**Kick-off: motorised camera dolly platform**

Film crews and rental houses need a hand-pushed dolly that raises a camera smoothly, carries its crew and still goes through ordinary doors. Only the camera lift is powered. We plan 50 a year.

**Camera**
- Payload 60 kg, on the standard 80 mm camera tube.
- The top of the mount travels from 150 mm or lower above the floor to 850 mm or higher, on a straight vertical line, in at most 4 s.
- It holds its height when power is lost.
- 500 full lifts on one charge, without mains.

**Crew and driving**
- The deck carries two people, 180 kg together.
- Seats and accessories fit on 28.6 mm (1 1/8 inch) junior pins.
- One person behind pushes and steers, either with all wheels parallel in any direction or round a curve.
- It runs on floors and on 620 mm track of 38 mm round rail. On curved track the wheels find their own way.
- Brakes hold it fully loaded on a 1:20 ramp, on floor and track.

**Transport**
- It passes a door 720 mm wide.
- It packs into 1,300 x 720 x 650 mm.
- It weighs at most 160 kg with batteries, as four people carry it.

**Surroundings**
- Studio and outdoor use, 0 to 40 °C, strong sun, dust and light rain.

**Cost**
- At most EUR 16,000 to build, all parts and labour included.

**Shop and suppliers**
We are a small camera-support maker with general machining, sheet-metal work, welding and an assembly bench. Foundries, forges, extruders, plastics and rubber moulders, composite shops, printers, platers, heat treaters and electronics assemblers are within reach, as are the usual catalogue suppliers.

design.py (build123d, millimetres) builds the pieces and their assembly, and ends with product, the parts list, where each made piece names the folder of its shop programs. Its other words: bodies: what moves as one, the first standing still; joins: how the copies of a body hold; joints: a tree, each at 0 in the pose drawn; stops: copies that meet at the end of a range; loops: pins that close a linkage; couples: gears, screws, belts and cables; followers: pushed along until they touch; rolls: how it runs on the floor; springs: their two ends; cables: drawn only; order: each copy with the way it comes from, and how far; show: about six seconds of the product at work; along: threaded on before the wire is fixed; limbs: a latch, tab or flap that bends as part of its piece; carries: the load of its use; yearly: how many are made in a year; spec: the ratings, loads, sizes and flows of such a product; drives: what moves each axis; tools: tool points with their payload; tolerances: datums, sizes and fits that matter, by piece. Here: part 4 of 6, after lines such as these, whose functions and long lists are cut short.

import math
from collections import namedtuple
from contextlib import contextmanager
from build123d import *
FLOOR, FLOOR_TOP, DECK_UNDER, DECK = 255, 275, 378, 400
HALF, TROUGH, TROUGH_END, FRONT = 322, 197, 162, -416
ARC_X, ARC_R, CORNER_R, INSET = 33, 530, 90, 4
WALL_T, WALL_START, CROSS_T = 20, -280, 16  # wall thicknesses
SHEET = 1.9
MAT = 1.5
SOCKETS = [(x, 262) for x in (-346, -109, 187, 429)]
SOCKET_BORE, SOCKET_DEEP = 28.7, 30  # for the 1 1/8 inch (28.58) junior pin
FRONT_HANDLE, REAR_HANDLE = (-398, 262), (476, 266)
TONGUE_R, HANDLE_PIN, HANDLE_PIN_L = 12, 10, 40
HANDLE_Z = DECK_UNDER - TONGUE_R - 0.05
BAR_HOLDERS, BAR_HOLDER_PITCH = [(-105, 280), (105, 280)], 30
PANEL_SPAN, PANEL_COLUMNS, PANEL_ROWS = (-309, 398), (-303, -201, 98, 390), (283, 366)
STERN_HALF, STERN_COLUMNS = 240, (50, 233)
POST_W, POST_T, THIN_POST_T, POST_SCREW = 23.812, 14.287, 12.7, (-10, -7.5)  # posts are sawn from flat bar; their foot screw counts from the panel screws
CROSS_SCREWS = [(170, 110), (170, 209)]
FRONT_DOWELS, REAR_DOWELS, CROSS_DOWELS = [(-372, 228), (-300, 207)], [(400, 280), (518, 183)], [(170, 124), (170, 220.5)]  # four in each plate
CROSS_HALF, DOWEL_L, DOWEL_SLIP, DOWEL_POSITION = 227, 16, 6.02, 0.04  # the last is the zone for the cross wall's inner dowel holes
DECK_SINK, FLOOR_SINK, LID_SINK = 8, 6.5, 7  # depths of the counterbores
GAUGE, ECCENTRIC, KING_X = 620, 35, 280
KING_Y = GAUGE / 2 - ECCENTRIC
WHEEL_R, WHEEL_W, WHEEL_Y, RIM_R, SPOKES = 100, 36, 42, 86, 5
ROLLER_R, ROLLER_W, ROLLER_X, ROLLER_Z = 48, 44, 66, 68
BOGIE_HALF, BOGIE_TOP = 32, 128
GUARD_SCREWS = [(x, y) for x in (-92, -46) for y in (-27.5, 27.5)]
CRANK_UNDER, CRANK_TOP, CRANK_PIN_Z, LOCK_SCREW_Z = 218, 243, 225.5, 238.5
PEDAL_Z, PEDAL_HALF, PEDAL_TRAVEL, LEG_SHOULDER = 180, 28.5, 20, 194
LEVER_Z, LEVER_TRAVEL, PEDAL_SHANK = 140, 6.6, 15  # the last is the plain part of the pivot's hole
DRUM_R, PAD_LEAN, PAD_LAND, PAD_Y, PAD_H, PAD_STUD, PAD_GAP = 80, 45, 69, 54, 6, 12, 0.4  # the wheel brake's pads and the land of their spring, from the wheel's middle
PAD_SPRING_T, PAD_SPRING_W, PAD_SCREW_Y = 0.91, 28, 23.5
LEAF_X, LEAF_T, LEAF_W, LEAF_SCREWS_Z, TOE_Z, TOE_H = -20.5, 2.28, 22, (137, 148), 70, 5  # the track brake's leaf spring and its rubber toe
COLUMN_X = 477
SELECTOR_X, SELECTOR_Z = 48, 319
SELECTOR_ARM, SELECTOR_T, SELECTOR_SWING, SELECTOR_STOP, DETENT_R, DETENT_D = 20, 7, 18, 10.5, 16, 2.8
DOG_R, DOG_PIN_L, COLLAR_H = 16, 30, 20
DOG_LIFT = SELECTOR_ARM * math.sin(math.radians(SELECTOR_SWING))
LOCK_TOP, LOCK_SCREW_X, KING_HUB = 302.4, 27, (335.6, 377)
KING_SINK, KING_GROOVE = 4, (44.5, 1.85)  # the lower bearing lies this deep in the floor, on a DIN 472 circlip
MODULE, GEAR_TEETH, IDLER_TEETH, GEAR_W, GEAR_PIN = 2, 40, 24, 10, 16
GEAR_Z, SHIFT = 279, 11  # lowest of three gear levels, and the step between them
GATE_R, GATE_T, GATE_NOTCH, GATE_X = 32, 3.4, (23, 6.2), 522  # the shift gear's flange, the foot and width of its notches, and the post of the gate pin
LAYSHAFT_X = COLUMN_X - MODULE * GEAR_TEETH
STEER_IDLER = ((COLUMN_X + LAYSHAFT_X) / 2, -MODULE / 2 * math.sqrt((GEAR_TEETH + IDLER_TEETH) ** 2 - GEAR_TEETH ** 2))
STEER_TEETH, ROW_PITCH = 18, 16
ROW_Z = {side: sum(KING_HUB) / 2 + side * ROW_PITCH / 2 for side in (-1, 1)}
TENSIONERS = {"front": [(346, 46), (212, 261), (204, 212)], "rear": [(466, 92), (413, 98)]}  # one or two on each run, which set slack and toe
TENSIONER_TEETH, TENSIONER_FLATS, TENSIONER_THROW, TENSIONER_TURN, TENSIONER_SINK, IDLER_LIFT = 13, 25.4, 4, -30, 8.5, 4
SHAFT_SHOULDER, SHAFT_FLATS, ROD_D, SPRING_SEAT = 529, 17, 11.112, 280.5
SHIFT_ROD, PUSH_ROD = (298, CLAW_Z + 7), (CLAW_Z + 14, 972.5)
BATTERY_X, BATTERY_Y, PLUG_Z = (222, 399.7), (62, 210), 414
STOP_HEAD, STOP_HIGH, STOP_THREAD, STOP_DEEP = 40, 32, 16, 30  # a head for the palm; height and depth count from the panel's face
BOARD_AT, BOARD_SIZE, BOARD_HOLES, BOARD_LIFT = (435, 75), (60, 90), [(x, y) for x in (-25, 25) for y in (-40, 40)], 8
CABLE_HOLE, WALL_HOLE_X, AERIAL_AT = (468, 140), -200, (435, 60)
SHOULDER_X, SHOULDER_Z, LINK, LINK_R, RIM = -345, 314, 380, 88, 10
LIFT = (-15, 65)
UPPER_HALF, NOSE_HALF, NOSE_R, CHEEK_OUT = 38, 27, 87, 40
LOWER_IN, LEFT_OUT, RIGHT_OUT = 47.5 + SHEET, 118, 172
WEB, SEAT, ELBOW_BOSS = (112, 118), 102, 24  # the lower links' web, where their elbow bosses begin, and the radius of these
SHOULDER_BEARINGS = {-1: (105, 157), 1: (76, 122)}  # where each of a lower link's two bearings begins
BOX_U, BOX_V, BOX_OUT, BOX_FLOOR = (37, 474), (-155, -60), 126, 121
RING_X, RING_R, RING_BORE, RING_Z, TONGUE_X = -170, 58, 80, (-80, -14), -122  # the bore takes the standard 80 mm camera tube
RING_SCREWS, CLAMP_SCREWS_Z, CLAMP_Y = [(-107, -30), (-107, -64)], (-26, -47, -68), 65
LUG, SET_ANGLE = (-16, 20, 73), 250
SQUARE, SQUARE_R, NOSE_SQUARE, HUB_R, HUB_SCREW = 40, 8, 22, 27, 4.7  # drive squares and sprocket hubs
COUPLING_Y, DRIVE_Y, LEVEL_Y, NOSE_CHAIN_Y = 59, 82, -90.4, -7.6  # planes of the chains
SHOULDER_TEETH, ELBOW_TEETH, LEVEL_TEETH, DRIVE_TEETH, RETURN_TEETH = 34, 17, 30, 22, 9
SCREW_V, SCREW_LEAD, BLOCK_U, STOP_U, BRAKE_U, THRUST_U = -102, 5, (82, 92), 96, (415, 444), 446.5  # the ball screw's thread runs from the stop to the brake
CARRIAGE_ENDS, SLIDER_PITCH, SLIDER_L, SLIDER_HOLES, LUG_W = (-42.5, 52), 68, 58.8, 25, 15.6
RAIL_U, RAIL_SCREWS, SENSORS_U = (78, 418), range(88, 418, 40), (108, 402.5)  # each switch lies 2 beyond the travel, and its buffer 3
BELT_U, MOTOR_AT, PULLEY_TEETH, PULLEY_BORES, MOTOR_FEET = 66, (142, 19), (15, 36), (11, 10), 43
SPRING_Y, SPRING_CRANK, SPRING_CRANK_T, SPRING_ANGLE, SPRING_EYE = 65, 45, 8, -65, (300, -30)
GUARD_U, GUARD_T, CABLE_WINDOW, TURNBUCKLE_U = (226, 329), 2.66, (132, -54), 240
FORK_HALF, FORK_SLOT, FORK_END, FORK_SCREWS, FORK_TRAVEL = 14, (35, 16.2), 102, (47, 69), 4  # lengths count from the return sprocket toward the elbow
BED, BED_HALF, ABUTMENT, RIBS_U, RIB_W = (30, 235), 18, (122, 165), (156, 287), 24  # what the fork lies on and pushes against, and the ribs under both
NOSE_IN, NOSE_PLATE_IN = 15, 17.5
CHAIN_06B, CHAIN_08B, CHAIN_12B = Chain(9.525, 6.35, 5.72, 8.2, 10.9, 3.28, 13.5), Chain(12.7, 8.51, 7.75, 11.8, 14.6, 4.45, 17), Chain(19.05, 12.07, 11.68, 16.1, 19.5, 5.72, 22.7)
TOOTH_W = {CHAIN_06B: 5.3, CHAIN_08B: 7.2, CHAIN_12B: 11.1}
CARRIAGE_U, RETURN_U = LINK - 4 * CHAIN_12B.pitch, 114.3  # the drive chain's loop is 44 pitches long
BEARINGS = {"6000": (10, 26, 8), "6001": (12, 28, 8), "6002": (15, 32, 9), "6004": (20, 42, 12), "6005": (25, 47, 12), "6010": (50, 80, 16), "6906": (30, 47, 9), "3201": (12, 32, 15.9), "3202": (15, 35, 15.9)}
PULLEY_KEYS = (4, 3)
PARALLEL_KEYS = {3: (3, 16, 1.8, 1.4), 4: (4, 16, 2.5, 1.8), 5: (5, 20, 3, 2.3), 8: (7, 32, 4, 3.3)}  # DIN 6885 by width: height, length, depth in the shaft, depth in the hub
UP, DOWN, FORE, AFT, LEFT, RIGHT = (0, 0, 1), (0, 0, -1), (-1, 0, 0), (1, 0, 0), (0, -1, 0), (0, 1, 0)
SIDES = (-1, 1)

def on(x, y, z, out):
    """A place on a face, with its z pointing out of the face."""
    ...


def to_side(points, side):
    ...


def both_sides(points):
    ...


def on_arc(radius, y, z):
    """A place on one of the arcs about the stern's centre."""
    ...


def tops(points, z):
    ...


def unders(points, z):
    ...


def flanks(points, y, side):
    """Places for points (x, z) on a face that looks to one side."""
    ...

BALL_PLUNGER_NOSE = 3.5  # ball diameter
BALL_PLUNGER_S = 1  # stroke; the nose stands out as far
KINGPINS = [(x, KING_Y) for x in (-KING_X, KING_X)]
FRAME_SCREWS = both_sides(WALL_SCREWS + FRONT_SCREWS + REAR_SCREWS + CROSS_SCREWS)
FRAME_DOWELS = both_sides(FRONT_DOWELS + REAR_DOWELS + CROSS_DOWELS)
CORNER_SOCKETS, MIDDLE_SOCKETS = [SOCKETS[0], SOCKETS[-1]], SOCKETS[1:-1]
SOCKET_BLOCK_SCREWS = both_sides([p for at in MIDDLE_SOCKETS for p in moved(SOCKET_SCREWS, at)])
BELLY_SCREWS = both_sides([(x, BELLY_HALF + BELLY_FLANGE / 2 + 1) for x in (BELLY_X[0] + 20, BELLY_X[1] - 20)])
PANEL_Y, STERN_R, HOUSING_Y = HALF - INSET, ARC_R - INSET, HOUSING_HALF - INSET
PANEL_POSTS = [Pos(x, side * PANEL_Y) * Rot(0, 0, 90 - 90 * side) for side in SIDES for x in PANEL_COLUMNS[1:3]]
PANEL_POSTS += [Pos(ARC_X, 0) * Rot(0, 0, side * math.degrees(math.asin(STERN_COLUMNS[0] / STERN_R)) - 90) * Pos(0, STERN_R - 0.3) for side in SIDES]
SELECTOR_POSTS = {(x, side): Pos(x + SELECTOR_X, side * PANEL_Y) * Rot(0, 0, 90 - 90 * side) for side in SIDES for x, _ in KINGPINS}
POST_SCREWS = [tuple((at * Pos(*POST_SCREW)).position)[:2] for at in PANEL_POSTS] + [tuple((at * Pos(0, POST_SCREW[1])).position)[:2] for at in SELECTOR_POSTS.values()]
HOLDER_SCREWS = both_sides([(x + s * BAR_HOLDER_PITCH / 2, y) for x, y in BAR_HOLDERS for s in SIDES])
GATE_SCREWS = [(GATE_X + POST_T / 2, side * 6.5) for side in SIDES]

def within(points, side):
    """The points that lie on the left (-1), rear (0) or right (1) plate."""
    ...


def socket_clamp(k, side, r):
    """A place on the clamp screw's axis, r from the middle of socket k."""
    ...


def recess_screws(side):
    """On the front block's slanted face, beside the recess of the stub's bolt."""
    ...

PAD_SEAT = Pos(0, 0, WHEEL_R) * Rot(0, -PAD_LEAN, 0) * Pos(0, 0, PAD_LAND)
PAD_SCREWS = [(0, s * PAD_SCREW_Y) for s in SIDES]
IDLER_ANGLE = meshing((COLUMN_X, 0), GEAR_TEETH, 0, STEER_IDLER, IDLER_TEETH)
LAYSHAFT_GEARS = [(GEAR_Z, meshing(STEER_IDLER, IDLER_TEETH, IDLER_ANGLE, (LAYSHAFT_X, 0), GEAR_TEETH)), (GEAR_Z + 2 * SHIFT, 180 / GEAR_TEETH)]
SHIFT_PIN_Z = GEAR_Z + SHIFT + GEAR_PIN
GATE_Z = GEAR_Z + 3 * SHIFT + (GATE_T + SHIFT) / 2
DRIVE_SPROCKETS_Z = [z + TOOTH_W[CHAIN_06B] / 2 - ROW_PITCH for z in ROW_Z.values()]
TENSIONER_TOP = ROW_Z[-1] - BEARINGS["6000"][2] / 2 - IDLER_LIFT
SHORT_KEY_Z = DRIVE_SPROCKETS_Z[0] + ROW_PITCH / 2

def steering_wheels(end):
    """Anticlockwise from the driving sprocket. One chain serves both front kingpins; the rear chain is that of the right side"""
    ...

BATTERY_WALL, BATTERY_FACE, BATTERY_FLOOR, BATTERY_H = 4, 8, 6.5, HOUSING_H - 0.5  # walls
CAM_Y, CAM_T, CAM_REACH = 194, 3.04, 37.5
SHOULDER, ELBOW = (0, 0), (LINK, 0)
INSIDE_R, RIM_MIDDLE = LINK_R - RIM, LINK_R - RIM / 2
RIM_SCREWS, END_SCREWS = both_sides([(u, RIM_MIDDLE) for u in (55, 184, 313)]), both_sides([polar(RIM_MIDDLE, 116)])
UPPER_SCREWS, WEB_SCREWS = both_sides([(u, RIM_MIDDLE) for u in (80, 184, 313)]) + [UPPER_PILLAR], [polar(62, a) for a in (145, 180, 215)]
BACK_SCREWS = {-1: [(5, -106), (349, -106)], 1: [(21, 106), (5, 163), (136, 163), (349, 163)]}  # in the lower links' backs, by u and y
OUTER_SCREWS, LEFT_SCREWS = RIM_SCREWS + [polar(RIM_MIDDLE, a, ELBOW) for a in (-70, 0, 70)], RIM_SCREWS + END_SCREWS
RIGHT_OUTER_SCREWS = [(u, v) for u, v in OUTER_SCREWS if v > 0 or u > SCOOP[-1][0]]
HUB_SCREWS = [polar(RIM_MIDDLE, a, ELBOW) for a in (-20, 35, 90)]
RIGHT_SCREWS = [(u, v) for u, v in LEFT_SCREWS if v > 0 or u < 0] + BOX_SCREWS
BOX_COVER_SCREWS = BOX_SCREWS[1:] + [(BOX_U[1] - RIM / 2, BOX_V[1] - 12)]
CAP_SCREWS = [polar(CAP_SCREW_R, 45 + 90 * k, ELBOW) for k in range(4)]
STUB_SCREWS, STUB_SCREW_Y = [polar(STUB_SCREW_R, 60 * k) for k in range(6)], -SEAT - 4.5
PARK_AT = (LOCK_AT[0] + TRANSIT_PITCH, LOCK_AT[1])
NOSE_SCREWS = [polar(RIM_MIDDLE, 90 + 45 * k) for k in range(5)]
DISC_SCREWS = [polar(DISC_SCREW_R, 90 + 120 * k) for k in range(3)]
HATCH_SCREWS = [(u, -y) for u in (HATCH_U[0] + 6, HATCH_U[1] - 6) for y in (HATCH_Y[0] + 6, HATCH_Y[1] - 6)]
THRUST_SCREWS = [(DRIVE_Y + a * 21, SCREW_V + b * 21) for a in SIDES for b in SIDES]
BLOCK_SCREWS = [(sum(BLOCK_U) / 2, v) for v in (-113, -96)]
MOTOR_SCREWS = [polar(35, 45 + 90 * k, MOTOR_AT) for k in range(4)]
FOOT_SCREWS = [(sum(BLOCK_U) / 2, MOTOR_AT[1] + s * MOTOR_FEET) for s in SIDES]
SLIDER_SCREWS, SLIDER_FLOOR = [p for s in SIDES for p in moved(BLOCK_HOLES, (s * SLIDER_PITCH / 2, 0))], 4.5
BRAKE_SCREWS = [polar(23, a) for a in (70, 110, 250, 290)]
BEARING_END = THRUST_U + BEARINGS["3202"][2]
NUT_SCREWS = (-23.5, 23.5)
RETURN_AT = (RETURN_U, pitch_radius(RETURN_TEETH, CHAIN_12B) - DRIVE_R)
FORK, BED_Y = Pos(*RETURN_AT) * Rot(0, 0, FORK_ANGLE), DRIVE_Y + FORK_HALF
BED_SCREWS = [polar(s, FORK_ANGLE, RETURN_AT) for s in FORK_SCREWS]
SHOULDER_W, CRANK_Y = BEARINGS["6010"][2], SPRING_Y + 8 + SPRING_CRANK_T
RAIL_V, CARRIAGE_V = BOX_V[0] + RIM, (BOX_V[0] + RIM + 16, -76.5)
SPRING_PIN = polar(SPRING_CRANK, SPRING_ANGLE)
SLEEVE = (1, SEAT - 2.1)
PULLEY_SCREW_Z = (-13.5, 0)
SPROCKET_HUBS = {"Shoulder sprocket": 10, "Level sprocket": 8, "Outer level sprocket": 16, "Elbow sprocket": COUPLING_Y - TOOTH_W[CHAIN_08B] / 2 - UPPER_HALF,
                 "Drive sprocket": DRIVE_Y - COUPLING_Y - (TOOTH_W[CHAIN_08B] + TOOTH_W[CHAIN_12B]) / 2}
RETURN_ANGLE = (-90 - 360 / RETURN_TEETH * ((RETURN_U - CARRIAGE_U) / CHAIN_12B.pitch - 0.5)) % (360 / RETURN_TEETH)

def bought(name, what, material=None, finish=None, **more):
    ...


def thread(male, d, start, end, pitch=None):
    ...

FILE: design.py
bought("Braking resistor", "braking resistor 4.7 ohm 50 W in an aluminium case", "aluminium", grams=40)
bought("Battery pack", "lithium-ion battery pack 24 V 18 Ah, with protection board, thermistor, 30 A fuse, sunk contacts, and a charging input behind a diode", "ABS", "#2050a0 plastic", grams=2500)
bought("Battery socket", "blind-mate battery connector with floating pins, 2 x 60 A and 2 x 10 A", "PA6", "black plastic", grams=45)
bought("Fuse box", "covered fuse box with two blade fuses 5 A 58 V", "PA6", "black plastic", grams=25)
bought("Standoff", "male-female hexagon standoff M3 x 8 + 6, 5.5 across flats, brass", "brass", "brass", grams=1.78, threads=[thread(True, 3, (0, 0, -0.75), (0, 0, -6)), thread(False, 3, (0, 0, BOARD_LIFT), (0, 0, 2))])
bought("Catch barrel", "quarter-turn catch with wing knob and friction spring, 19 mm", "zinc", "chrome", grams=20, threads=[thread(True, 19, (0, 0, -2), (0, 0, -BATTERY_FACE - 4), 1)])
bought("Catch nut", "panel nut M19 x 1, 22 across flats", "steel", threads=[thread(False, 19, (0, 0, 0), (0, 0, 3), 1)])
bought("Catch knob", "quarter-turn catch with wing knob and friction spring, 19 mm", "zinc", "chrome", grams=45, threads=[thread(False, 4, (0, 0, CAM_Y + 0.2 - BATTERY_Y[1]), (0, 0, CAM_Y + 10.2 - BATTERY_Y[1]))])
bought("Main switch", "rocker switch 21 x 15, two poles, 48 V 10 A, press-in", "PA6", "#c0281e plastic", grams=8)
bought("Lamp", "LED indicator 6.5 mm, 24 V 10 mA, press-in", "PC", "#d8d0c0 plastic", grams=2)
bought("Panel nut", "ISO4035 M12x1")
bought("Stop button", "stop button with a 40 mm mushroom head for a 16 mm hole, latching, turned to release, two positively opened contacts, 2 A", "PA6", "#c0281e plastic", grams=30,
       threads=[thread(True, STOP_THREAD, (0, 0, 0), (0, 0, -12), 1)])
bought("Stop nut", "panel nut M16 x 1, 22 across flats", "steel", threads=[thread(False, STOP_THREAD, (0, 0, 0), (0, 0, 4), 1)])
for name, what, finish in (("Wake button", "panel push button 12 mm with a lit ring, momentary, 2 A", "stainless steel"), ("Handset socket", "circular panel socket 12 mm, 5 poles, 3 A", "chrome"),
                           ("Charging socket", "circular panel socket 12 mm, 4 poles, 24 V 5 A", "chrome"), ("Fuse holder", "panel fuse holder 12 mm, with slow fuse 16 A 58 V", "black plastic"),
                           ("Pairing button", "panel push button 12 mm, momentary, 2 A", "#1f7fb8 plastic")):
    bought(name, what, "brass", finish, grams=12, threads=[thread(True, 12, (0, 0, 0), (0, 0, -12), 1)])
bought("Hexagon key", "long hexagon key 6 mm, ISO 2936", "steel", "chrome")
bought("Aerial", "stick-on aerial 2.4 GHz, 46 x 7, with U.FL lead", "PET", "black plastic", grams=1)
bought("Display", "graphic LCD 128 x 64 with backlight, 3.3 V 30 mA", "glass", "#b8bcc8 plastic", grams=14)
bought("Keypad", "keypad strip with 5 dome keys, the stop key on a line of its own", "ABS", "#b0aaa8 plastic", grams=5)
bought("Handset cell", "lithium pouch cell 3.7 V 1100 mAh, 50 x 34 x 6, with protection and thermistor", "aluminium", grams=22)
for name, finish in (("Rocker case", "black plastic"), ("Rocker", "#1f7fb8 plastic")):
    bought(name, "proportional Hall rocker, spring-centred, 3.3 V", "PA6", finish, grams=9)
bought("Encoder case", "rotary encoder 12 mm, 24 detents, M7 bush", "zinc", grams=3, threads=[thread(True, 7, (0, 0, 0), (0, 0, 6.5), 0.75)])
bought("Encoder shaft", "rotary encoder 12 mm, 24 detents, M7 bush", "zinc", grams=2)
bought("Encoder nut", "panel nut M7 x 0.75, 11 across flats", "steel", threads=[thread(False, 7, (0, 0, 0), (0, 0, 3.5), 0.75)])


# ---------------------------------------------------------------- Assembly, step by step

PLACES, BODIES, JOINS, STEPS = {}, {"frame": []}, [], [[]]
JOINTS, STOPS, COUPLES, LOOPS, FOLLOWERS, LIMBS, ROLLING = [], [], [], [], [], [], []
SCREW_STANDARDS = {"Cap": "ISO4762", "Button": "ISO7380", "Countersunk": "ISO10642", "Set": "ISO4026"}


def copy_of(name, place, body="frame"):
    PLACES.setdefault(name, []).append(place)
    BODIES.setdefault(body, []).append(f"{name}-{len(PLACES[name])}")
    return BODIES[body][-1]


def step(copies, way, travel):
    way = axis_of(way) if isinstance(way, Location) else way
    STEPS[-1].append({"put": copies, **({"from": list(way), "travel": travel} if STEPS[-1] else {})})


def axis_of(place):
    return [round(c, 5) + 0.0 for c in Plane(place).z_dir]


def point(place):
    return [round(c, 3) + 0.0 for c in place.position]


def put(name, place, way=None, travel=60, body="frame", **joins):
    """Puts one copy in, along its own z unless a way is given. joins: press=copy, glue=copy."""
    copy = copy_of(name, place, body)
    step([copy], way or place, travel)
    JOINS.extend([copy, other, kind] for kind, other in joins.items())
    return copy


def wind(name, place, body="frame"):
    STEPS[-1].append({"put": [copy_of(name, place, body)], "in_place": "wound"})
    return BODIES[body][-1]


def screws(kind, d, length, places, body="frame", path=None):
    name, by_way = f"{kind} screw M{d}x{length}", {}
    bought(name, f"{SCREW_STANDARDS[kind]} M{d}x{length}", finish="stainless steel")
    for place in places:
        by_way.setdefault(tuple(axis_of(place)), []).append(copy_of(name, place, body))
    for way, copies in by_way.items():
        if path:
            STEPS[-1].append({"put": copies, "path": path})
        else:
            step(copies, way, length + 3)
    return BODIES[body][-1]


def pin(d, length, place, into, body="frame", way=None, travel=None):
    bought(f"Pin {d}x{length}", f"ISO2338 {d}x{length}")
    return put(f"Pin {d}x{length}", place, way, travel or length + 5, body, press=into)


def bearing(size, mouth, housing, outer_body, inner_body):
    """Presses a bearing into the seat whose mouth is given; returns its inner ring."""
    bore, outside, width = BEARINGS[size]
    listed = size in ("6001", "6002", "6004", "6005")
    for ring in ("inner", "outer"):
        bought(f"Bearing {size} {ring}", f"BEARING {size}" if listed else f"sealed ball bearing {size}-2RS, {bore} x {outside} x {width}", None if listed else "bearing steel")
    inner, outer = (copy_of(f"Bearing {size} {ring}", mouth * Pos(0, 0, -width), body) for ring, body in (("inner", inner_body), ("outer", outer_body)))
    step([inner, outer], mouth, width + 20)
    JOINS.append([outer, housing, "press"])
    return inner


def pressed_on(shaft, *rings):
    JOINS.extend([ring, shaft, "press"] for ring in rings)


@contextmanager
def aside(name, way, travel, **more):
    """What is put in here is built on the bench and then goes in as one."""
    STEPS.append([])
    yield
    steps = STEPS.pop()
    STEPS[-1].append({"group": name, "steps": steps})
    step([f"@{name}"], way, travel)
    STEPS[-1][-1].update(more)
    if len(STEPS[-1]) == 2:
        STEPS[-1][-1] = {"put": [f"@{name}"]}


def joint(name, kind, parent, at, axis, span=None, **more):
    JOINTS.append({"name": name, "type": kind, "on": parent, "moves": name, "at": point(at) if isinstance(at, Location) else list(at), "axis": list(axis), **({"range": list(span)} if span else {}), **more})


def couple(follows, drive, ratio, follower, driver, **more):
    COUPLES.append({"follows": follows, "drive": drive, "ratio": ratio, "between": [follower, driver], **more})


SIDE_NAME = {-1: "left", 1: "right"}
CORNERS = {f"{end} {SIDE_NAME[side]}": (x, side) for end, (x, _) in zip(("front", "rear"), KINGPINS) for side in SIDES}
AT_WALLS, AT_DECK, UPRIGHT = Pos(0, 0, FLOOR_TOP), Pos(0, 0, DECK_UNDER), Rot(90, 0, 0)
KEPT = {}  # copies that a later step joins to


def put_dowels(plate, side, z, way):
    """The cross wall's two dowels in a rear plate stand far apart, so one of them is a diamond pin"""
    bought(f"Pin 6x{DOWEL_L}", f"ISO2338 6x{DOWEL_L}")
    bought("Diamond pin", f"diamond locating pin 6 x {DOWEL_L}, hardened, with a plain shank to press in", "steel", grams=3)
    dowels = [copy_of("Diamond pin", on(*at, z, way) * Pos(0, 0, -DOWEL_L / 2)) if at == CROSS_DOWELS[0] else copy_of(f"Pin 6x{DOWEL_L}", Pos(*at, z - DOWEL_L / 2))
              for at in within(FRAME_DOWELS, side)]
    step(dowels, way, 12)
    pressed_on(plate, *dowels)


def build_floor():
    KEPT["floor", 0] = put("Floor rear", Pos(0, 0, FLOOR))
    for side, name in SIDE_NAME.items():
        KEPT["floor", side] = put(f"Floor {name}", Pos(0, 0, FLOOR), (0, side, 0), 150)
    for side in (-1, 0, 1):
        put_dowels(KEPT["floor", side], side, FLOOR_TOP, UP)
    put("Cross wall", Pos(CROSS_SCREWS[0][0], 0, FLOOR_TOP), UP)
    for side, name in SIDE_NAME.items():
        KEPT["wall", side] = put(f"Side wall {name}", Pos((WALL_START + TROUGH_END) / 2, side * TROUGH, FLOOR_TOP) * Rot(0, 0, 90 - 90 * side), UP, 120)
        for end in ("front", "rear"):
            KEPT[end, side] = put(f"{end.title()} block {name}", AT_WALLS, UP, 120)
    put("Grommet", on(WALL_HOLE_X, TROUGH, SHOULDER_Z, LEFT), travel=10, snap=KEPT["wall", 1])
    step([copy_of("Panel post", AT_WALLS * at) for at in PANEL_POSTS], UP, 120)
    for (x, side), at in SELECTOR_POSTS.items():
        KEPT["post", x, side] = put("Selector post", AT_WALLS * at, UP, 120)
    screws("Cap", 6, 30, unders(FRAME_SCREWS + POST_SCREWS, FLOOR + FLOOR_SINK))
    step([copy_of("Bar holder", Pos(x, y, FLOOR)) for x, y in both_sides(BAR_HOLDERS)], DOWN, 60)
    screws("Cap", 6, 25, tops(HOLDER_SCREWS, FLOOR_TOP - FLOOR_SINK))


def build_kingpin(corner, x, side):
    """The dog pin locks the kingpin to its sprocket (up), to nothing, or to the lock bar (down)."""
    king, dog, selector, sprocket = (f"{corner} {what}" for what in ("kingpin", "dog", "selector", "sprocket"))
    at, out = Pos(x, side * KING_Y), (0, side, 0)
    seat = at * on(0, 0, FLOOR + KING_SINK, DOWN)
    ring = bearing("6004", seat, KEPT["floor", side], "frame", king)
    put("Bearing circlip", seat * Pos(0, 0, 0.1), travel=15, snap=KEPT["floor", side])
    KEPT[king] = put("Kingpin", at, DOWN, 160, king, press=ring)
    put("Kingpin circlip", at * Pos(0, 0, FLOOR + KING_SINK + BEARINGS["6004"][2]), UP, 130, king, snap=KEPT[king])
    put("Lock bar", at * AT_WALLS, UP, 120)
    screws("Cap", 5, 30, [at * on(s * LOCK_SCREW_X, 0, LOCK_TOP - 7, UP) for s in SIDES])
    post = on(x + SELECTOR_X, side * (PANEL_Y - POST_T), SELECTOR_Z, out) * Rot(0, 0, 180 + side * SELECTOR_SWING)
    stop = pin(4, 12, Pos(0, 0, SELECTOR_STOP) * post * Pos(0, 0, -4.5), KEPT["post", x, side], way=out, travel=25)
    spindle = copy_of("Selector", post, selector)
    STEPS[-1].append({"put": [spindle], "path": [[0, -24 * side, 0], [0, 0, 120]]})
    put("Selector shim", post * Pos(0, 0, POST_T + 0.1), travel=10, body=selector)
    put("E-clip", post * Pos(0, 0, POST_T + 0.72), axis_of(post * Rot(0, -90, 0)), 20, selector, snap=spindle)
    r, detent = BALL_PLUNGER_NOSE / 2, f"{corner} detent"
    nose = Pos(0, 0, -DETENT_R) * post * Rot(180, 0, 0) * Pos(0, 0, r - math.sqrt(r ** 2 - (DETENT_D / 2) ** 2) - BALL_PLUNGER_S)
    ball = copy_of("Plunger ball", nose, detent)
    step([copy_of("Plunger body", nose), ball], out, 20)
    centre = at * Pos(0, 0, SELECTOR_Z + DOG_LIFT)
    with aside(dog, UP, 90):
        collar = put("Dog collar", centre, body=dog)
        pin(8, DOG_PIN_L, centre * Pos(DOG_R, 0, -DOG_PIN_L / 2), collar, dog)
    finger = pin(8, 32, post * Pos(SELECTOR_ARM, 0, -32), spindle, selector)
    hub = at * Pos(0, 0, sum(KING_HUB) / 2) * Rot(180 * (corner == "rear right"), 0, 0)
    with aside(sprocket, UP, 60):
        KEPT[corner] = put("Kingpin sprocket", hub, body=sprocket)
        put("Sprocket bush", hub * Pos(0, 0, -20), body=sprocket, press=KEPT[corner])
    put("Shim", at * Pos(0, 0, KING_HUB[1]), UP, 15, king)
    joint(king, "hinge", "frame", at * AT_WALLS, UP)
    joint(sprocket, "hinge", "frame", hub, UP)
    joint(dog, "slide", king, centre, UP, (-2 * DOG_LIFT, 0))
    joint(selector, "hinge", "frame", post, LEFT, (0, 2 * SELECTOR_SWING), holds_by=[ball, spindle])
    joint(detent, "slide", "frame", nose, out, (0, BALL_PLUNGER_S))
    FOLLOWERS.append({"joint": detent, "between": [ball, spindle], "toward": -1})
    STOPS.extend({"joint": selector, "at": at, "between": [spindle, stop]} for at in (0, 2 * SELECTOR_SWING))
    FOLLOWERS.append({"joint": dog, "between": [collar, finger], "pushed": True})
    LOOPS.append({"between": [sprocket, dog], "type": "slot", "along": list(UP), "at": point(at * Pos(DOG_R, 0, KING_HUB[0] + 2)), "axis": list(AFT)})


def put_key(width, shaft, r, body, kind="Parallel"):
    """shaft: the middle of the keyway, on the axis."""
    high, _, deep, _ = PARALLEL_KEYS[width]
    put(f"{kind} key {width}x{high}", shaft * on(r - deep, 0, 0, AFT), travel=10, body=body)
    return r - deep + high


def steering_sprockets(x, body, rows):
    """By row: -1 is the lower and 1 the upper."""
    key_z, kind = (DRIVE_SPROCKETS_Z[1], "Parallel") if len(rows) > 1 else (SHORT_KEY_Z, "Short")
    sprockets, back = {}, put_key(8, Pos(x, 0, key_z), 12.5, body, kind)
    for row, z in list(zip(rows, DRIVE_SPROCKETS_Z))[::-1]:
        sprockets[row] = put("Steering sprocket", Pos(x, 0, z), DOWN, 110, body)
        screws("Set", 5, 6, [on(x + back + 6, 0, z + 7, AFT)], body)
    return sprockets


def build_gearbox():
    """Crab: the shift gear turns the layshaft through the idler. Round: lifted, it meshes with the layshaft's upper gear.
    The grip drives the gear both ways, with the wheels straight only, and latches only when the gear is home. The gear enters one train before it leaves the other,
    so the front wheels keep their phase. Left and right wheels stay parallel."""
    place = Pos(*STEER_IDLER, FLOOR_TOP) * Rot(0, 0, IDLER_ANGLE)
    with aside("steering idler", UP, 130):
        idler = put("Idler gear", place, body="steering idler")
        put("Idler bush", place * Pos(0, 0, 2.5), body="steering idler", press=idler)
    put("Pivot screw 12x25", place)
    ring = bearing("6004", on(LAYSHAFT_X, 0, FLOOR_TOP, UP), KEPT["floor", 0], "frame", "layshaft")
    with aside("layshaft", UP, 140):
        KEPT["layshaft"] = put("Layshaft", Pos(LAYSHAFT_X, 0), body="layshaft", press=ring)
        KEPT["front sprockets"] = steering_sprockets(LAYSHAFT_X, "layshaft", SIDES[:1])
        for z, angle in LAYSHAFT_GEARS[::-1]:
            place = Pos(LAYSHAFT_X, 0, z) * Rot(0, 0, angle)
            lower_gear = put("Steering gear", place, DOWN, 70, "layshaft")
            pressed_on(KEPT["layshaft"], pin(6, 40, place * on(-20, 0, GEAR_PIN, AFT), lower_gear, "layshaft"))
    ring = bearing("6004", on(COLUMN_X, 0, FLOOR_TOP, UP), KEPT["floor", 0], "frame", "column")
    with aside("steering shaft", UP, 140):
        KEPT["column"] = put("Steering shaft", Pos(COLUMN_X, 0), body="column", press=ring)
        KEPT["rear sprockets"] = steering_sprockets(COLUMN_X, "column", SIDES)
        gear = put("Shift gear", Pos(COLUMN_X, 0, GEAR_Z + SHIFT), DOWN, 60, "shift")
        pin(4, 24, on(COLUMN_X - 12, 0, SPRING_SEAT - 2, AFT), KEPT["column"], "column")
        KEPT["shift spring"] = put("Shift spring", Pos(COLUMN_X, 0, SPRING_SEAT), UP, 270, "column")
        KEPT["shift rod"] = put("Shift rod", Pos(COLUMN_X, 0, SHIFT_ROD[0]), UP, 250, "shift")
        pressed_on(pin(6, 40, on(COLUMN_X - 20, 0, SHIFT_PIN_Z, AFT), gear, "shift"), KEPT["shift rod"])
    with aside("gate", AFT, 40):
        pin(6, 35, on(GATE_X + POST_T - 35, 0, GATE_Z, AFT), put("Gate post", Pos(GATE_X, 0, FLOOR_TOP)))
    screws("Cap", 6, 30, unders(GATE_SCREWS, FLOOR + FLOOR_SINK))
    joint("column", "hinge", "frame", (COLUMN_X, 0, DECK), UP)
    joint("shift", "slide", "column", (COLUMN_X, 0, SHIFT_PIN_Z), UP, (0, SHIFT))
    joint("steering idler", "hinge", "frame", (*STEER_IDLER, GEAR_Z), UP)
    joint("layshaft", "hinge", "frame", (LAYSHAFT_X, 0, DECK_UNDER), UP)
    couple("steering idler", "column", -GEAR_TEETH / IDLER_TEETH, idler, gear)
    couple("layshaft", "steering idler", -IDLER_TEETH / GEAR_TEETH, lower_gear, idler)


def build_steering_chain(end, row):
    """The chain is closed, and its slack and the wheels' toe are set, while the frame is still open. The front chain and the left rear one run in the lower row."""
    drive, flip, width, idlers = *(("layshaft", 1) if end == "front" else ("column", row)), BEARINGS["6000"][2], {}
    for (x, y), r, teeth, angle in steering_wheels(end):
        if teeth == TENSIONER_TEETH:
            which, side = ("inner", "outer", "lead")[TENSIONERS[end][::-1].index((x, abs(y)))], flip if y > 0 else -flip
            body, post = f"{end} {SIDE_NAME[side]} {which} idler", Pos(x, flip * y, FLOOR_TOP) * Rot(0, 0, side * TENSIONER_TURN) * Pos(TENSIONER_THROW, 0)
            put("Tensioner", post, UP, 110)
            screws("Cap", 8, 30, [post * on(0, 0, FLOOR + TENSIONER_SINK - FLOOR_TOP, DOWN)])
            put("Long idler spacer" if row > 0 else "Idler spacer", Pos(x, flip * y, TENSIONER_TOP), UP, 40)
            centre = Pos(x, flip * y, ROW_Z[row]) * Rot(0, 0, flip * angle)
            idlers[body] = copy_of("Idler sprocket", centre, body), r
            step([idlers[body][0], copy_of("Idler ring", centre * Pos(0, 0, -width / 2))], UP, 40)
            screws("Button", 10, 50 if row > 0 else 30, [centre * Pos(0, 0, width / 2)])
            joint(body, "hinge", "frame", centre, UP)
    chain, driver = wind(f"{end.title()} chain", Pos(0, 0, ROW_Z[row]) * Rot(90 - 90 * flip, 0, 0)), KEPT[f"{end} sprockets"][row]
    for side in SIDES if end == "front" else [row]:
        couple(f"{end} {SIDE_NAME[side]} sprocket", drive, 1, KEPT[f"{end} {SIDE_NAME[side]}"], driver, belt=chain)
    for body, (idler, r) in idlers.items():
        couple(body, drive, math.copysign(STEER_TEETH / TENSIONER_TEETH, r), idler, driver, belt=chain, **({"crossed": True} if r < 0 else {}))


def build_deck():
    with aside("rear deck", UP, 200):
        deck = put("Deck rear", AT_DECK)
        pressed_on(KEPT["column"], bearing("6005", on(COLUMN_X, 0, DECK_UNDER, DOWN), deck, "frame", "column"))
        pressed_on(KEPT["layshaft"], bearing("6004", on(LAYSHAFT_X, 0, DECK_UNDER, DOWN), deck, "frame", "layshaft"))
        put("Grommet", Pos(*CABLE_HOLE, DECK), travel=10, snap=deck)
        put_dowels(deck, 0, DECK_UNDER, DOWN)
    for side, name in SIDE_NAME.items():
        with aside(f"{name} deck", UP, 70):
            KEPT["deck", side] = deck = put(f"Deck {name}", AT_DECK)
            for x, y in SOCKETS:
                put("Corner socket" if (x, y) in CORNER_SOCKETS else "Socket", Pos(x, side * y, DECK), press=deck)
            step([copy_of("Socket block", Pos(*at, DECK_UNDER) * Rot(0, 0, 90 - 90 * side)) for at in to_side(MIDDLE_SOCKETS, side)], DOWN, 20)
            screws("Cap", 6, 30, tops(within(SOCKET_BLOCK_SCREWS, side), DECK - DECK_SINK))
            for end, (x, y) in zip(("front", "rear"), to_side(KINGPINS, side)):
                pressed_on(KEPT[f"{end} {name} kingpin"], bearing("6001", on(x, y, DECK_UNDER, DOWN), deck, "frame", f"{end} {name} kingpin"))
            put_dowels(deck, side, DECK_UNDER, DOWN)
    screws("Cap", 6, 30, tops(FRAME_SCREWS, DECK - DECK_SINK))
    for side, name in SIDE_NAME.items():
        over = Rot(90 - 90 * side, 0, 0)
        screws("Button", 4, 8, recess_screws(side))
        for k in range(len(SOCKETS)):
            seat = socket_clamp(k, side, SOCKET_BORE / 2 + 16)
            screws("Set", 10, 16, [seat], path=[[round(45 * c, 3) for c in axis_of(seat)]])
        put("Deck mat", Pos(0, 0, DECK - MAT / 2) * over * Pos(0, 0, -MAT / 2), UP, 10, glue=KEPT["deck", side])
        put("Side panel", Pos(0, side * (PANEL_Y + SHEET / 2) + SHEET / 2, FLOOR_TOP) * UPRIGHT, (0, side, 0), 15)
        screws("Button", 4, 10, flanks([(x, z) for x in PANEL_COLUMNS for z in PANEL_ROWS], side * (PANEL_Y + SHEET), side))
        for end, (x, y), way in (("front", FRONT_HANDLE, FORE), ("rear", REAR_HANDLE, AFT)):
            handle = f"{end} {name} handle"
            put("Handle", Pos(x, side * y, HANDLE_Z), way, 80, handle)
            end_face = on(x, side * (y + 5), HANDLE_Z, (0, side, 0))
            put("Handle pin", end_face * Pos(0, 0, -HANDLE_PIN_L), travel=90, press=KEPT[end, side])
            put("Handle washer", end_face, travel=45)
            screws("Cap", 6, 10, [end_face * Pos(0, 0, 1.6)], path=[[0, 60 * side, 0]])
            joint(handle, "hinge", "frame", (x, side * y, HANDLE_Z), (0, -way[0], 0), (0, 90), holds_by="hand")
    put("Stern panel", Pos(ARC_X, 0, FLOOR_TOP + 0.5), AFT, 30)
    screws("Button", 4, 10, [on_arc(STERN_R, side * y, z) * Pos(0, 0, SHEET) for side in SIDES for y in STERN_COLUMNS for z in PANEL_ROWS])
    put("Belly cover", Pos(0, 0, FLOOR), DOWN, 20)
    screws("Button", 4, 10, unders(BELLY_SCREWS, FLOOR - SHEET))

def build_wheel_unit(corner, x, side):
    king, brake, arm, end = f"{corner} kingpin", f"{corner} brake", f"{corner} brake lever", math.copysign(1, x)
    crank = Pos(x, side * KING_Y) * Rot(0, 0, 90 - 90 * side)
    at = Pos(x, side * GAUGE / 2) * Rot(0, 0, 90 - 90 * end)
    with aside(f"{corner} wheels", (0, side, 0), 220):
        leg = put("Leg", at, body=king)
        pin(6, 40, at * on(-20, 0, CRANK_PIN_Z, AFT), put("Crank", crank, UP, 30, king, press=leg), king)
        pedal = put("Brake pedal", at, (end, 0, 0), 50, brake)
        washer = put("Wave washer M8", at * on(0, PEDAL_HALF + 0.1, PEDAL_Z, RIGHT), travel=10, body=king)
        screws("Cap", 8, 55, [at * on(0, PEDAL_HALF + 0.7, PEDAL_Z, RIGHT)], king)
        with aside(arm, DOWN, 80):
            lever, seat = put("Brake lever", at, body=arm), at * on(LEAF_X, 0, TOE_Z, FORE)
            leaf = put("Brake leaf", seat, travel=45, body=arm)
            screws("Cap", 5, 8, [at * on(LEAF_X - LEAF_T, 0, z, FORE) for z in LEAF_SCREWS_Z], arm)
            toe, nut = put("Brake toe", seat * Pos(0, 0, LEAF_T), travel=15, body=arm), put("Toe nut", seat * Rot(180, 0, 0), travel=10, body=arm)
            land, pads = at * PAD_SEAT, {}
            spring = put("Pad spring", land, travel=10, body=arm)
            screws("Cap", 4, 8, [land * p for p in tops(PAD_SCREWS, PAD_SPRING_T)], arm)
            for s in SIDES:
                with aside(f"{corner} pad {s}", land, 20):
                    pads[s] = [put("Brake pad", land * Pos(0, s * PAD_Y, DRUM_R - PAD_GAP - PAD_H - PAD_LAND), body=arm),
                               put("Pad nut", land * Pos(0, s * PAD_Y, PAD_SPRING_T), land * Rot(180, 0, 0), 15, arm)]
                pads[s].append(put("Pad nut", land * on(0, s * PAD_Y, 0, DOWN), travel=10, body=arm))
        pin(8, 55, at * on(0, -27.5, LEVER_Z, RIGHT), leg, king)
        with aside(f"{corner} bogie", DOWN, 60):
            bogie = put("Bogie", at, body=king)
            for s, which in zip(SIDES, ("inner", "outer")):
                roller, centre = f"{corner} {which} roller", at * on(s * ROLLER_X, 0, ROLLER_Z, RIGHT)
                with aside(roller, (s * end, 0, 0), 90):
                    KEPT[roller] = put("Track roller", centre, body=roller)
                    ring = bearing("3201", centre * Pos(0, 0, BEARINGS["3201"][2] / 2), KEPT[roller], roller, king)
                    for turn in (0, 180):
                        put("Roller spacer", centre * Rot(turn, 0, 0) * Pos(0, 0, BEARINGS["3201"][2] / 2), travel=20, body=king)
                pressed_on(pin(12, 65, centre * Pos(0, 0, -32.5), bogie, king), ring)
                joint(roller, "hinge", king, centre, RIGHT)
            put("Roller guard", at * Pos(0, 0, BOGIE_TOP), body=king)
            screws("Cap", 4, 12, [at * p for p in tops(GUARD_SCREWS, BOGIE_TOP + 4.76)], king)
        axle = put("Wheel axle", at * on(0, 0, WHEEL_R, RIGHT), travel=120, body=king, press=bogie)
        pressed_on(axle, leg)
        for s, which in ((-side, "inner"), (side, "outer")):
            wheel, face = f"{corner} {which} wheel", on(x, side * GAUGE / 2 + s * WHEEL_Y, WHEEL_R, (0, s, 0)) * Rot(0, 0, 90 + 12 * s)
            with aside(wheel, face, 50):
                hub = put("Wheel hub", face, body=wheel)
                tyre = put("Tyre", face, body=wheel, overmould=hub)
                pressed_on(axle, bearing("6002", face * Rot(180, 0, 0), hub, wheel, king))
                put("Wheel spacer", face * Pos(0, 0, BEARINGS["6002"][2]), travel=30, body=king)
                pressed_on(axle, bearing("6002", face * Pos(0, 0, WHEEL_W), hub, wheel, king))
            put("End cap", face * Pos(0, 0, WHEEL_W), travel=10, body=king)
            screws("Countersunk", 8, 20, [face * Pos(0, 0, WHEEL_W + 6)], king)
            joint(wheel, "hinge", king, face, RIGHT)
            ROLLING.append([wheel, tyre])
            y = int(s * end)  # the pad's side of the lever
            LIMBS.append({"name": f"{wheel} pad", "of": spring, "box": [[-PAD_SPRING_W, min(y * PEDAL_HALF, y * 2 * PAD_Y), -1], [PAD_SPRING_W, max(y * PEDAL_HALF, y * 2 * PAD_Y), PAD_SPRING_T + 1]],
                          "at": point(land * Pos(0, y * PEDAL_HALF, PAD_SPRING_T / 2)), "axis": axis_of(land * Rot(0, -90 * y, 0)), "range": [0, 6.5], "with": pads[y]})
            FOLLOWERS.append({"joint": f"{wheel} pad", "between": [pads[y][0], hub], "toward": -1})
    screws("Cap", 5, 25, [on(x - end * 20, side * KING_Y, LOCK_SCREW_Z, (-end, 0, 0))], king)
    joint(brake, "hinge", king, at * Pos(0, 0, PEDAL_Z), (0, end, 0), (0, PEDAL_TRAVEL), holds_by=[washer, pedal])  # the washer keeps it off, but the cam's notch keeps it on
    joint(arm, "hinge", king, at * Pos(0, 0, LEVER_Z), (0, end, 0), (0, LEVER_TRAVEL))
    STOPS.extend({"joint": brake, "at": angle, "between": [pedal, leg]} for angle in (0, PEDAL_TRAVEL))
    FOLLOWERS.append({"joint": arm, "between": [lever, pedal], "toward": -1})
    free = LEVER_Z - 9 - TOE_Z  # from the toe to the lever's lower edge
    LIMBS.append({"name": f"{corner} brake leaf", "of": leaf, "box": [[-9, -LEAF_W, -1], [free, LEAF_W, LEAF_T + 1]], "at": point(seat * Pos(free, 0, LEAF_T / 2)), "axis": [0, -end, 0], "range": [0, 5.2], "with": [toe, nut]})
    FOLLOWERS.append({"joint": f"{corner} brake leaf", "between": [toe, KEPT[f"{corner} inner roller"]], "toward": -1})


ARM = Pos(SHOULDER_X, 0, SHOULDER_Z)


def arm_at(uv, y, side):
    return ARM * flanks([uv], y, side)[0]


def arm_flat(y):
    """For a piece drawn in u and v; its z points to the left."""
    return ARM * Pos(0, y, 0) * UPRIGHT


def arm_screws(kind, d, length, places, body):
    screws(kind, d, length, [ARM * place for place in places], body)


def put_cover(name, y, side, holes, body):
    put(name, arm_flat(y + SHEET * (side > 0)), (0, side, 0), 120, body)
    arm_screws("Button", 4, 10, flanks(holes, y + side * SHEET, side), body)


def sprocket_screw(name, place, body, path=None):
    middle = TOOTH_W[CHAIN_12B if name == "Drive sprocket" else CHAIN_08B] / 2 + SPROCKET_HUBS[name] - HUB_SCREW
    screws("Set", 5, 6, [place * on(SQUARE / 2 - 0.02 + 6, 0, middle, AFT)], body, path)


def put_sprocket(name, uv, y, hub_side, side, body):
    place = arm_at(uv, y, hub_side)
    copy = put(name, place, (0, side, 0), 110, body)
    sprocket_screw(name, place, body, [[70, 0, 0], [0, 80 * side, 0]] if body == "frame" else None)
    return copy


def put_drive_stub(link):
    inner, outer = SHOULDER_BEARINGS[1]
    rings = [bearing("6010", arm_at(SHOULDER, inner, -1), link, "shoulder", "frame")]
    put("Drive stub spacer", arm_at(SHOULDER, inner + SHOULDER_W, 1))
    rings.append(bearing("6010", arm_at(SHOULDER, outer + SHOULDER_W, 1), link, "shoulder", "frame"))
    put_cover("Outer ring cover", RIGHT_OUT, 1, END_SCREWS, "shoulder")
    pressed_on(put("Drive stub", arm_at(SHOULDER, 0, 1), travel=150), *rings)


def put_shoulder_stub(link):
    inner, outer = (arm_at(SHOULDER, -y - SHOULDER_W, -1) for y in SHOULDER_BEARINGS[-1])
    rings = [bearing("6010", inner, link, "shoulder", "frame")]
    put_cover("Left outer cover", -LEFT_OUT, -1, OUTER_SCREWS + END_SCREWS + WEB_SCREWS, "shoulder")
    hub = put("Shoulder hub", arm_at(SHOULDER, 0, -1), travel=20, body="shoulder")
    arm_screws("Cap", 6, 25, flanks(STUB_SCREWS, STUB_SCREW_Y, 1), "shoulder")
    put("Shoulder stub spacer", inner)
    rings.append(bearing("6010", outer, hub, "shoulder", "frame"))
    pressed_on(put("Shoulder stub", arm_at(SHOULDER, 0, -1), travel=150), *rings)


def put_sleeve(side, body):
    """Both sleeves have their flange at the right end."""
    place = arm_at(ELBOW, sum(SLEEVE) * (side > 0), -1)
    sleeve = put("Elbow sleeve", place, LEFT, 110, body)
    for z, way in ((SLEEVE[0] + 0.5, RIGHT), (SLEEVE[1] - 20.5, LEFT)):
        cup = copy_of("Needle cup", place * Pos(0, 0, z), body)
        step([cup, copy_of("Needles", place * Pos(0, 0, z), "shoulder")], way, 25)
        pressed_on(sleeve, cup)


def put_pulley(k, place, screw, body):
    put_key(PULLEY_KEYS[k], place, PULLEY_BORES[k] / 2, body)
    pulley = put(("Motor pulley", "Screw pulley")[k], place, FORE, 35, body)
    screws("Set", 4, screw, [place * on(0, PULLEY_BORES[k] / 2 + screw, PULLEY_SCREW_Z[k], RIGHT)], body)
    return pulley


def build_lift_drive(link):
    """The motor turns the ball screw by a belt; the nut's carriage pulls a chain round the elbow."""
    axis = lambda u, way=AFT: ARM * on(u, DRIVE_Y, SCREW_V, way)
    carriage = ARM * Pos(CARRIAGE_U, DRIVE_Y, SCREW_V)
    with aside("slide", LEFT, 90):
        step([copy_of("Rail", ARM * Pos(0, DRIVE_Y, RAIL_V), "shoulder")] + [copy_of("Rail block", ARM * Pos(CARRIAGE_U + s * SLIDER_PITCH / 2, DRIVE_Y, RAIL_V), "carriage") for s in SIDES], UP, 20)
        KEPT["carriage"] = put("Carriage", carriage, UP, 30, "carriage")
        screws("Cap", 3, 8, [carriage * p for p in tops(SLIDER_SCREWS, CARRIAGE_V[0] - SCREW_V + SLIDER_FLOOR)], "carriage")
        spindle, nut = copy_of("Ball screw", axis(0), "ball screw"), copy_of("Ball nut", axis(CARRIAGE_U + CARRIAGE_ENDS[1]), "carriage")
        step([spindle, nut], AFT, 320)
        screws("Button", 6, 20, [carriage * on(CARRIAGE_ENDS[1] + 10, y, 0, AFT) for y in NUT_SCREWS], "carriage")
        with aside("upper stop", FORE, 55):  # both buffers sit on the screw, so that an overrun loads neither block
            washer = put("Stop washer", axis(STOP_U - 3), body="ball screw")
            put("Buffer", axis(STOP_U), travel=10, body="ball screw", glue=washer)
        put("Shim", axis(BLOCK_U[1]), FORE, 45, "ball screw")
        with aside("bearing block", FORE, 50):
            pressed_on(spindle, bearing("6001", axis(BLOCK_U[1]), put("Bearing block", ARM, body="shoulder"), "shoulder", "ball screw"))
        put("Nut spacer", axis(BLOCK_U[0] - 1), FORE, 35, "ball screw")
        put("Lock nut", axis(BLOCK_U[0] - 5), FORE, 35, "ball screw")
        large = put_pulley(1, axis(BELT_U), 12, "ball screw")
        put_key(5, axis(sum(BRAKE_U) / 2), 7.5, "ball screw")
        with aside("screw brake", AFT, 65):
            hub = copy_of("Brake hub", axis(0), "ball screw")
            step([copy_of("Brake magnet", axis(0), "shoulder"), hub], AFT, 10)
            put("Buffer", axis(BRAKE_U[0], FORE), travel=10, body="ball screw", glue=hub)
            housing = put("Thrust housing", axis(0), AFT, 20, "shoulder")
            screws("Cap", 3, 20, [axis(0) * p for p in tops(BRAKE_SCREWS, BOX_U[1] - RIM - 5)], "shoulder")
            pressed_on(spindle, bearing("3202", axis(BEARING_END), housing, "shoulder", "ball screw"))
    arm_screws("Countersunk", 4, 16, unders([(u, DRIVE_Y) for u in RAIL_SCREWS], BOX_V[0]), "shoulder")
    arm_screws("Countersunk", 5, 16, flanks(BLOCK_SCREWS, BOX_OUT, 1), "shoulder")
    put("End washer", axis(BEARING_END), travel=25, body="ball screw")
    screws("Cap", 8, 20, [axis(BEARING_END + 4)], "ball screw")
    put("Thrust cap", axis(BOX_U[1]), travel=25, body="shoulder")
    arm_screws("Cap", 5, 25, [on(BOX_U[1] + 5, y, v, AFT) for y, v in THRUST_SCREWS], "shoulder")
    with aside("motor", RIGHT, 70):
        face, shaft = (ARM * on(u, *MOTOR_AT, FORE) for u in (BLOCK_U[1], BELT_U))
        step([copy_of("Servo motor", face, "shoulder"), copy_of("Servo rotor", face, "rotor")], FORE, 10)
        small = put_pulley(0, shaft, 5, "rotor")
        put("Motor plate", ARM, FORE, 45, "shoulder")
        arm_screws("Cap", 4, 12, [on(BLOCK_U[0] + 4.5, *at, FORE) for at in MOTOR_SCREWS], "shoulder")
    step([copy_of("Motor washer", ARM * seat, "shoulder") for seat in flanks(FOOT_SCREWS, WEB[0], -1)], LEFT, 10)
    arm_screws("Cap", 5, 16, flanks(FOOT_SCREWS, WEB[0] - 1.2, -1), "shoulder")
    belt = wind("Timing belt", ARM * Location(Plane.YZ.offset(BELT_U)), "shoulder")
    idler = arm_flat(DRIVE_Y) * Pos(*RETURN_AT) * Rot(0, 0, RETURN_ANGLE)
    with aside("return fork", LEFT, 60):
        at = arm_flat(DRIVE_Y) * FORK
        fork, head = put("Return fork", at, body="shoulder"), at * on(ABUTMENT[0] - 6.4, 0, 0, AFT)
        with aside("return sprocket", head * Rot(180, 0, 0), 60):
            KEPT["return"] = put("Return sprocket", idler, body="return sprocket")
            put("Return bush", idler * Pos(0, 0, -7.5), body="return sprocket", press=KEPT["return"])
        put("Return pin", at * Pos(0, 0, -FORK_HALF), travel=35, body="shoulder", press=fork)
        with aside("jack bolt", head, 25):
            put("Jack bolt", head, body="shoulder")
            put("Jack nut", at * on(FORK_END, 0, 0, AFT), head * Rot(180, 0, 0), 25, "shoulder")
    arm_screws("Cap", 8, 35, flanks(BED_SCREWS, DRIVE_Y - FORK_HALF + 8.5, -1), "shoulder")
    put("Chain guard", ARM * Pos(0, DRIVE_Y, INSIDE_R - GUARD_T), LEFT, 50, "shoulder")
    arm_screws("Countersunk", 3, 14, tops([(u, DRIVE_Y) for u in GUARD_U], LINK_R), "shoulder")
    per_degree = DRIVE_TEETH * CHAIN_12B.pitch / 360
    joint("carriage", "slide", "shoulder", carriage, AFT, (-2 * LIFT[1] * per_degree, -2 * LIFT[0] * per_degree))
    joint("return sprocket", "hinge", "shoulder", idler, LEFT)
    joint("ball screw", "hinge", "shoulder", axis(BLOCK_U[1]), AFT)
    joint("rotor", "hinge", "shoulder", face, AFT)
    couple("ball screw", "carriage", -360 / SCREW_LEAD, spindle, nut, unit=True)
    couple("rotor", "ball screw", PULLEY_TEETH[1] / PULLEY_TEETH[0], small, large, belt=belt)


def build_arm():
    """Built as one unit, which slides into the chassis from the front. Each chain is laid, joined and tensioned before its link is closed."""
    joint("shoulder", "hinge", "frame", ARM, LEFT, LIFT)
    joint("elbow", "hinge", "shoulder", ARM * Pos(LINK, 0), LEFT)
    joint("level", "hinge", "shoulder", ARM * Pos(LINK, 0), LEFT)
    joint("nose", "hinge", "elbow", ARM, LEFT)
    link = put("Right link", ARM, body="shoulder")
    step([copy_of("Limit switch", arm_at((u, SCREW_V), BOX_FLOOR, -1), "shoulder") for u in SENSORS_U], LEFT, 80)
    arm_screws("Cap", 3, 10, flanks([(u, SCREW_V) for u in SENSORS_U], WEB[0] + 3.5, -1), "shoulder")
    build_lift_drive(link)
    put_drive_stub(link)
    put_cover("Right outer cover", RIGHT_OUT, 1, RIGHT_OUTER_SCREWS, "shoulder")
    put_cover("Box cover", BOX_OUT, 1, BOX_COVER_SCREWS, "shoulder")
    fixed = put_sprocket("Shoulder sprocket", SHOULDER, COUPLING_Y, 1, -1, "frame")
    put("Elbow axle", arm_at(ELBOW, 0, -1), travel=80, body="shoulder")
    put("Thrust washer", arm_at(ELBOW, SEAT, -1), travel=230, body="shoulder")
    with aside("drive sleeve", LEFT, 230):
        put_sleeve(1, "elbow")
        driven = put_sprocket("Drive sprocket", ELBOW, DRIVE_Y, -1, -1, "elbow")
        small = put_sprocket("Elbow sprocket", ELBOW, COUPLING_Y, -1, -1, "elbow")
    chain = wind("Drive chain", arm_flat(DRIVE_Y), "shoulder")
    couple("carriage", "elbow", DRIVE_TEETH * CHAIN_12B.pitch / 360, KEPT["carriage"], driven, belt=chain)
    COUPLES.append({"follows": "return sprocket", "drive": "elbow", "between": [KEPT["return"], driven], "belt": chain})
    couple("elbow", "shoulder", -SHOULDER_TEETH / ELBOW_TEETH, small, fixed, belt=wind("Coupling chain", arm_flat(COUPLING_Y), "shoulder"), crossed=True)
    put_cover("Inner ring cover", LOWER_IN, -1, HUB_SCREWS, "shoulder")
    put_cover("Right inner cover", LOWER_IN, -1, RIGHT_SCREWS, "shoulder")

    with aside("upper link", LEFT, 260):
        upper = put("Upper link", ARM, body="elbow")
        put_cover("Upper ring cover", UPPER_HALF, 1, HUB_SCREWS, "elbow")
        put_cover("Upper cover", UPPER_HALF, 1, UPPER_SCREWS, "elbow")
        ring = bearing("6906", arm_at(SHOULDER, NOSE_IN, -1), upper, "elbow", "nose")
        with aside("nose shaft", LEFT, 90):
            shaft = put("Nose shaft", arm_flat(0), body="nose", press=ring)
            at_nose = put_sprocket("Level sprocket", SHOULDER, NOSE_CHAIN_Y, 1, -1, "nose")
        with aside("nose plate", LEFT, 40):
            pressed_on(shaft, bearing("6906", arm_at(SHOULDER, -NOSE_IN, 1), put("Nose plate", arm_flat(-NOSE_IN), body="elbow"), "elbow", "nose"))
        arm_screws("Countersunk", 4, 20, flanks(NOSE_SCREWS, -NOSE_HALF, -1), "elbow")
        for side, name in SIDE_NAME.items():
            put(f"Nose cheek {name}", ARM, (0, side, 0), 30, "nose")
            put_cover("Nose disc", side * UPPER_HALF, side, DISC_SCREWS, "nose")
        ring_at = ARM * Pos(RING_X, 0)
        put("Nose ring", ring_at, FORE, 60, "nose")
        arm_screws("Countersunk", 8, 30, [p for side in SIDES for p in flanks(RING_SCREWS, side * CHEEK_OUT, side)], "nose")
        screws("Cap", 6, 30, [ring_at * on(LUG[1] - 6, CLAMP_Y, z, AFT) for z in CLAMP_SCREWS_Z], "nose", [[38, 0, 0], [0, 120, 0]])
        screws("Cap", 10, 12, [ring_at * Rot(0, 0, SET_ANGLE) * on(RING_BORE / 2 + 12, 0, sum(RING_Z) / 2, AFT)], "nose")

    put("Thrust washer", arm_at(ELBOW, SLEEVE[0], -1), travel=130, body="shoulder")
    with aside("level sleeve", LEFT, 130):
        put_sleeve(-1, "level")
        inner = put_sprocket("Level sprocket", ELBOW, NOSE_CHAIN_Y, -1, -1, "level")
    couple("nose", "level", -1, at_nose, inner, belt=wind("Level chain", arm_flat(NOSE_CHAIN_Y), "elbow"), crossed=True)
    put_cover("Upper ring cover", -UPPER_HALF, -1, HUB_SCREWS, "elbow")
    put_cover("Upper cover", -UPPER_HALF, -1, UPPER_SCREWS, "elbow")

    with aside("left link", LEFT, 90):
        link = put("Left link", ARM, body="shoulder")
        put_shoulder_stub(link)
        fixed = put_sprocket("Level sprocket", SHOULDER, LEVEL_Y, -1, 1, "frame")
        put("Thrust washer", arm_at(ELBOW, 2 - SEAT, -1), RIGHT, 70, "shoulder")
        outer = put("Outer level sprocket", arm_at(ELBOW, LEVEL_Y, 1), RIGHT, 70, "level")
        couple("level", "shoulder", -1, outer, fixed, belt=wind("Level chain", arm_flat(LEVEL_Y), "shoulder"), crossed=True)
        crank = arm_flat(-CRANK_Y)
        put("Spring crank", crank, RIGHT, 50)
        screws("Set", 5, 12, [crank * on(0, SQUARE / 2 - 0.02 + 12, -SPRING_CRANK_T / 2, RIGHT)])
        eyes = [Vector(point(arm_at(uv, -SPRING_Y, 1))) for uv in (SPRING_EYE, SPRING_PIN)]
        line = (eyes[1] - eyes[0]).normalized()
        ends = [Location(Plane(eye, x_dir=Vector(RIGHT).cross(way), z_dir=way)) for eye, way in zip(eyes, (line, -line))]
        step([copy_of("Gas spring tube", ends[0], "gas spring"), copy_of("Gas spring rod", ends[1], "gas spring rod")], RIGHT, 40)
        put("Pivot screw 10x12", arm_at(SPRING_EYE, -SPRING_Y - 6, 1), body="shoulder")
        put("Pivot screw 10x12", arm_at(SPRING_PIN, -SPRING_Y - 6, 1))
        # The gas spring goes on at its full length. A spanner on the tenon then turns the stub back, and the transit screw pins the spring's crank to the link
        # for as long as the arm is out of the chassis. Once both stubs are bolted, the screw is parked in the hole beside, where it is drawn
        arm_screws("Cap", 10, 45, flanks([PARK_AT], -LEFT_OUT - SHEET, -1), "shoulder")
        put_cover("Inner ring cover", -LOWER_IN, 1, HUB_SCREWS, "shoulder")
        put_cover("Left inner cover", -LOWER_IN, 1, LEFT_SCREWS, "shoulder")
    sprocket_screw("Outer level sprocket", arm_at(ELBOW, LEVEL_Y, 1), "level", [[80, 0, 0]])
    put("Hatch", ARM * Pos(0, 0, LINK_R - SHEET), body="shoulder")
    arm_screws("Button", 4, 10, tops(HATCH_SCREWS, LINK_R), "shoulder")
    for side, outside in ((-1, LEFT_OUT), (1, RIGHT_OUT)):
        arm_screws("Countersunk", 4, 12, tops(BACK_SCREWS[side], LINK_R), "shoulder")
        put("Axle washer", arm_at(ELBOW, side * WEB[1], side), travel=70, body="shoulder")
        screws("Cap", 10, 20, [arm_at(ELBOW, side * (WEB[1] + 2.5), side)], "shoulder")
        put("Elbow cap", arm_at(ELBOW, side * (outside + SHEET), side), travel=20, body="shoulder")
        arm_screws("Countersunk", 4, 16, flanks(CAP_SCREWS, side * (outside + SHEET + 5), side), "shoulder")

    joint("gas spring", "hinge", "shoulder", ends[0], LEFT)
    joint("gas spring rod", "slide", "gas spring", ends[1], axis_of(ends[0]))
    LOOPS.append({"between": ["gas spring rod", "frame"], "at": point(ends[1]), "axis": list(LEFT)})
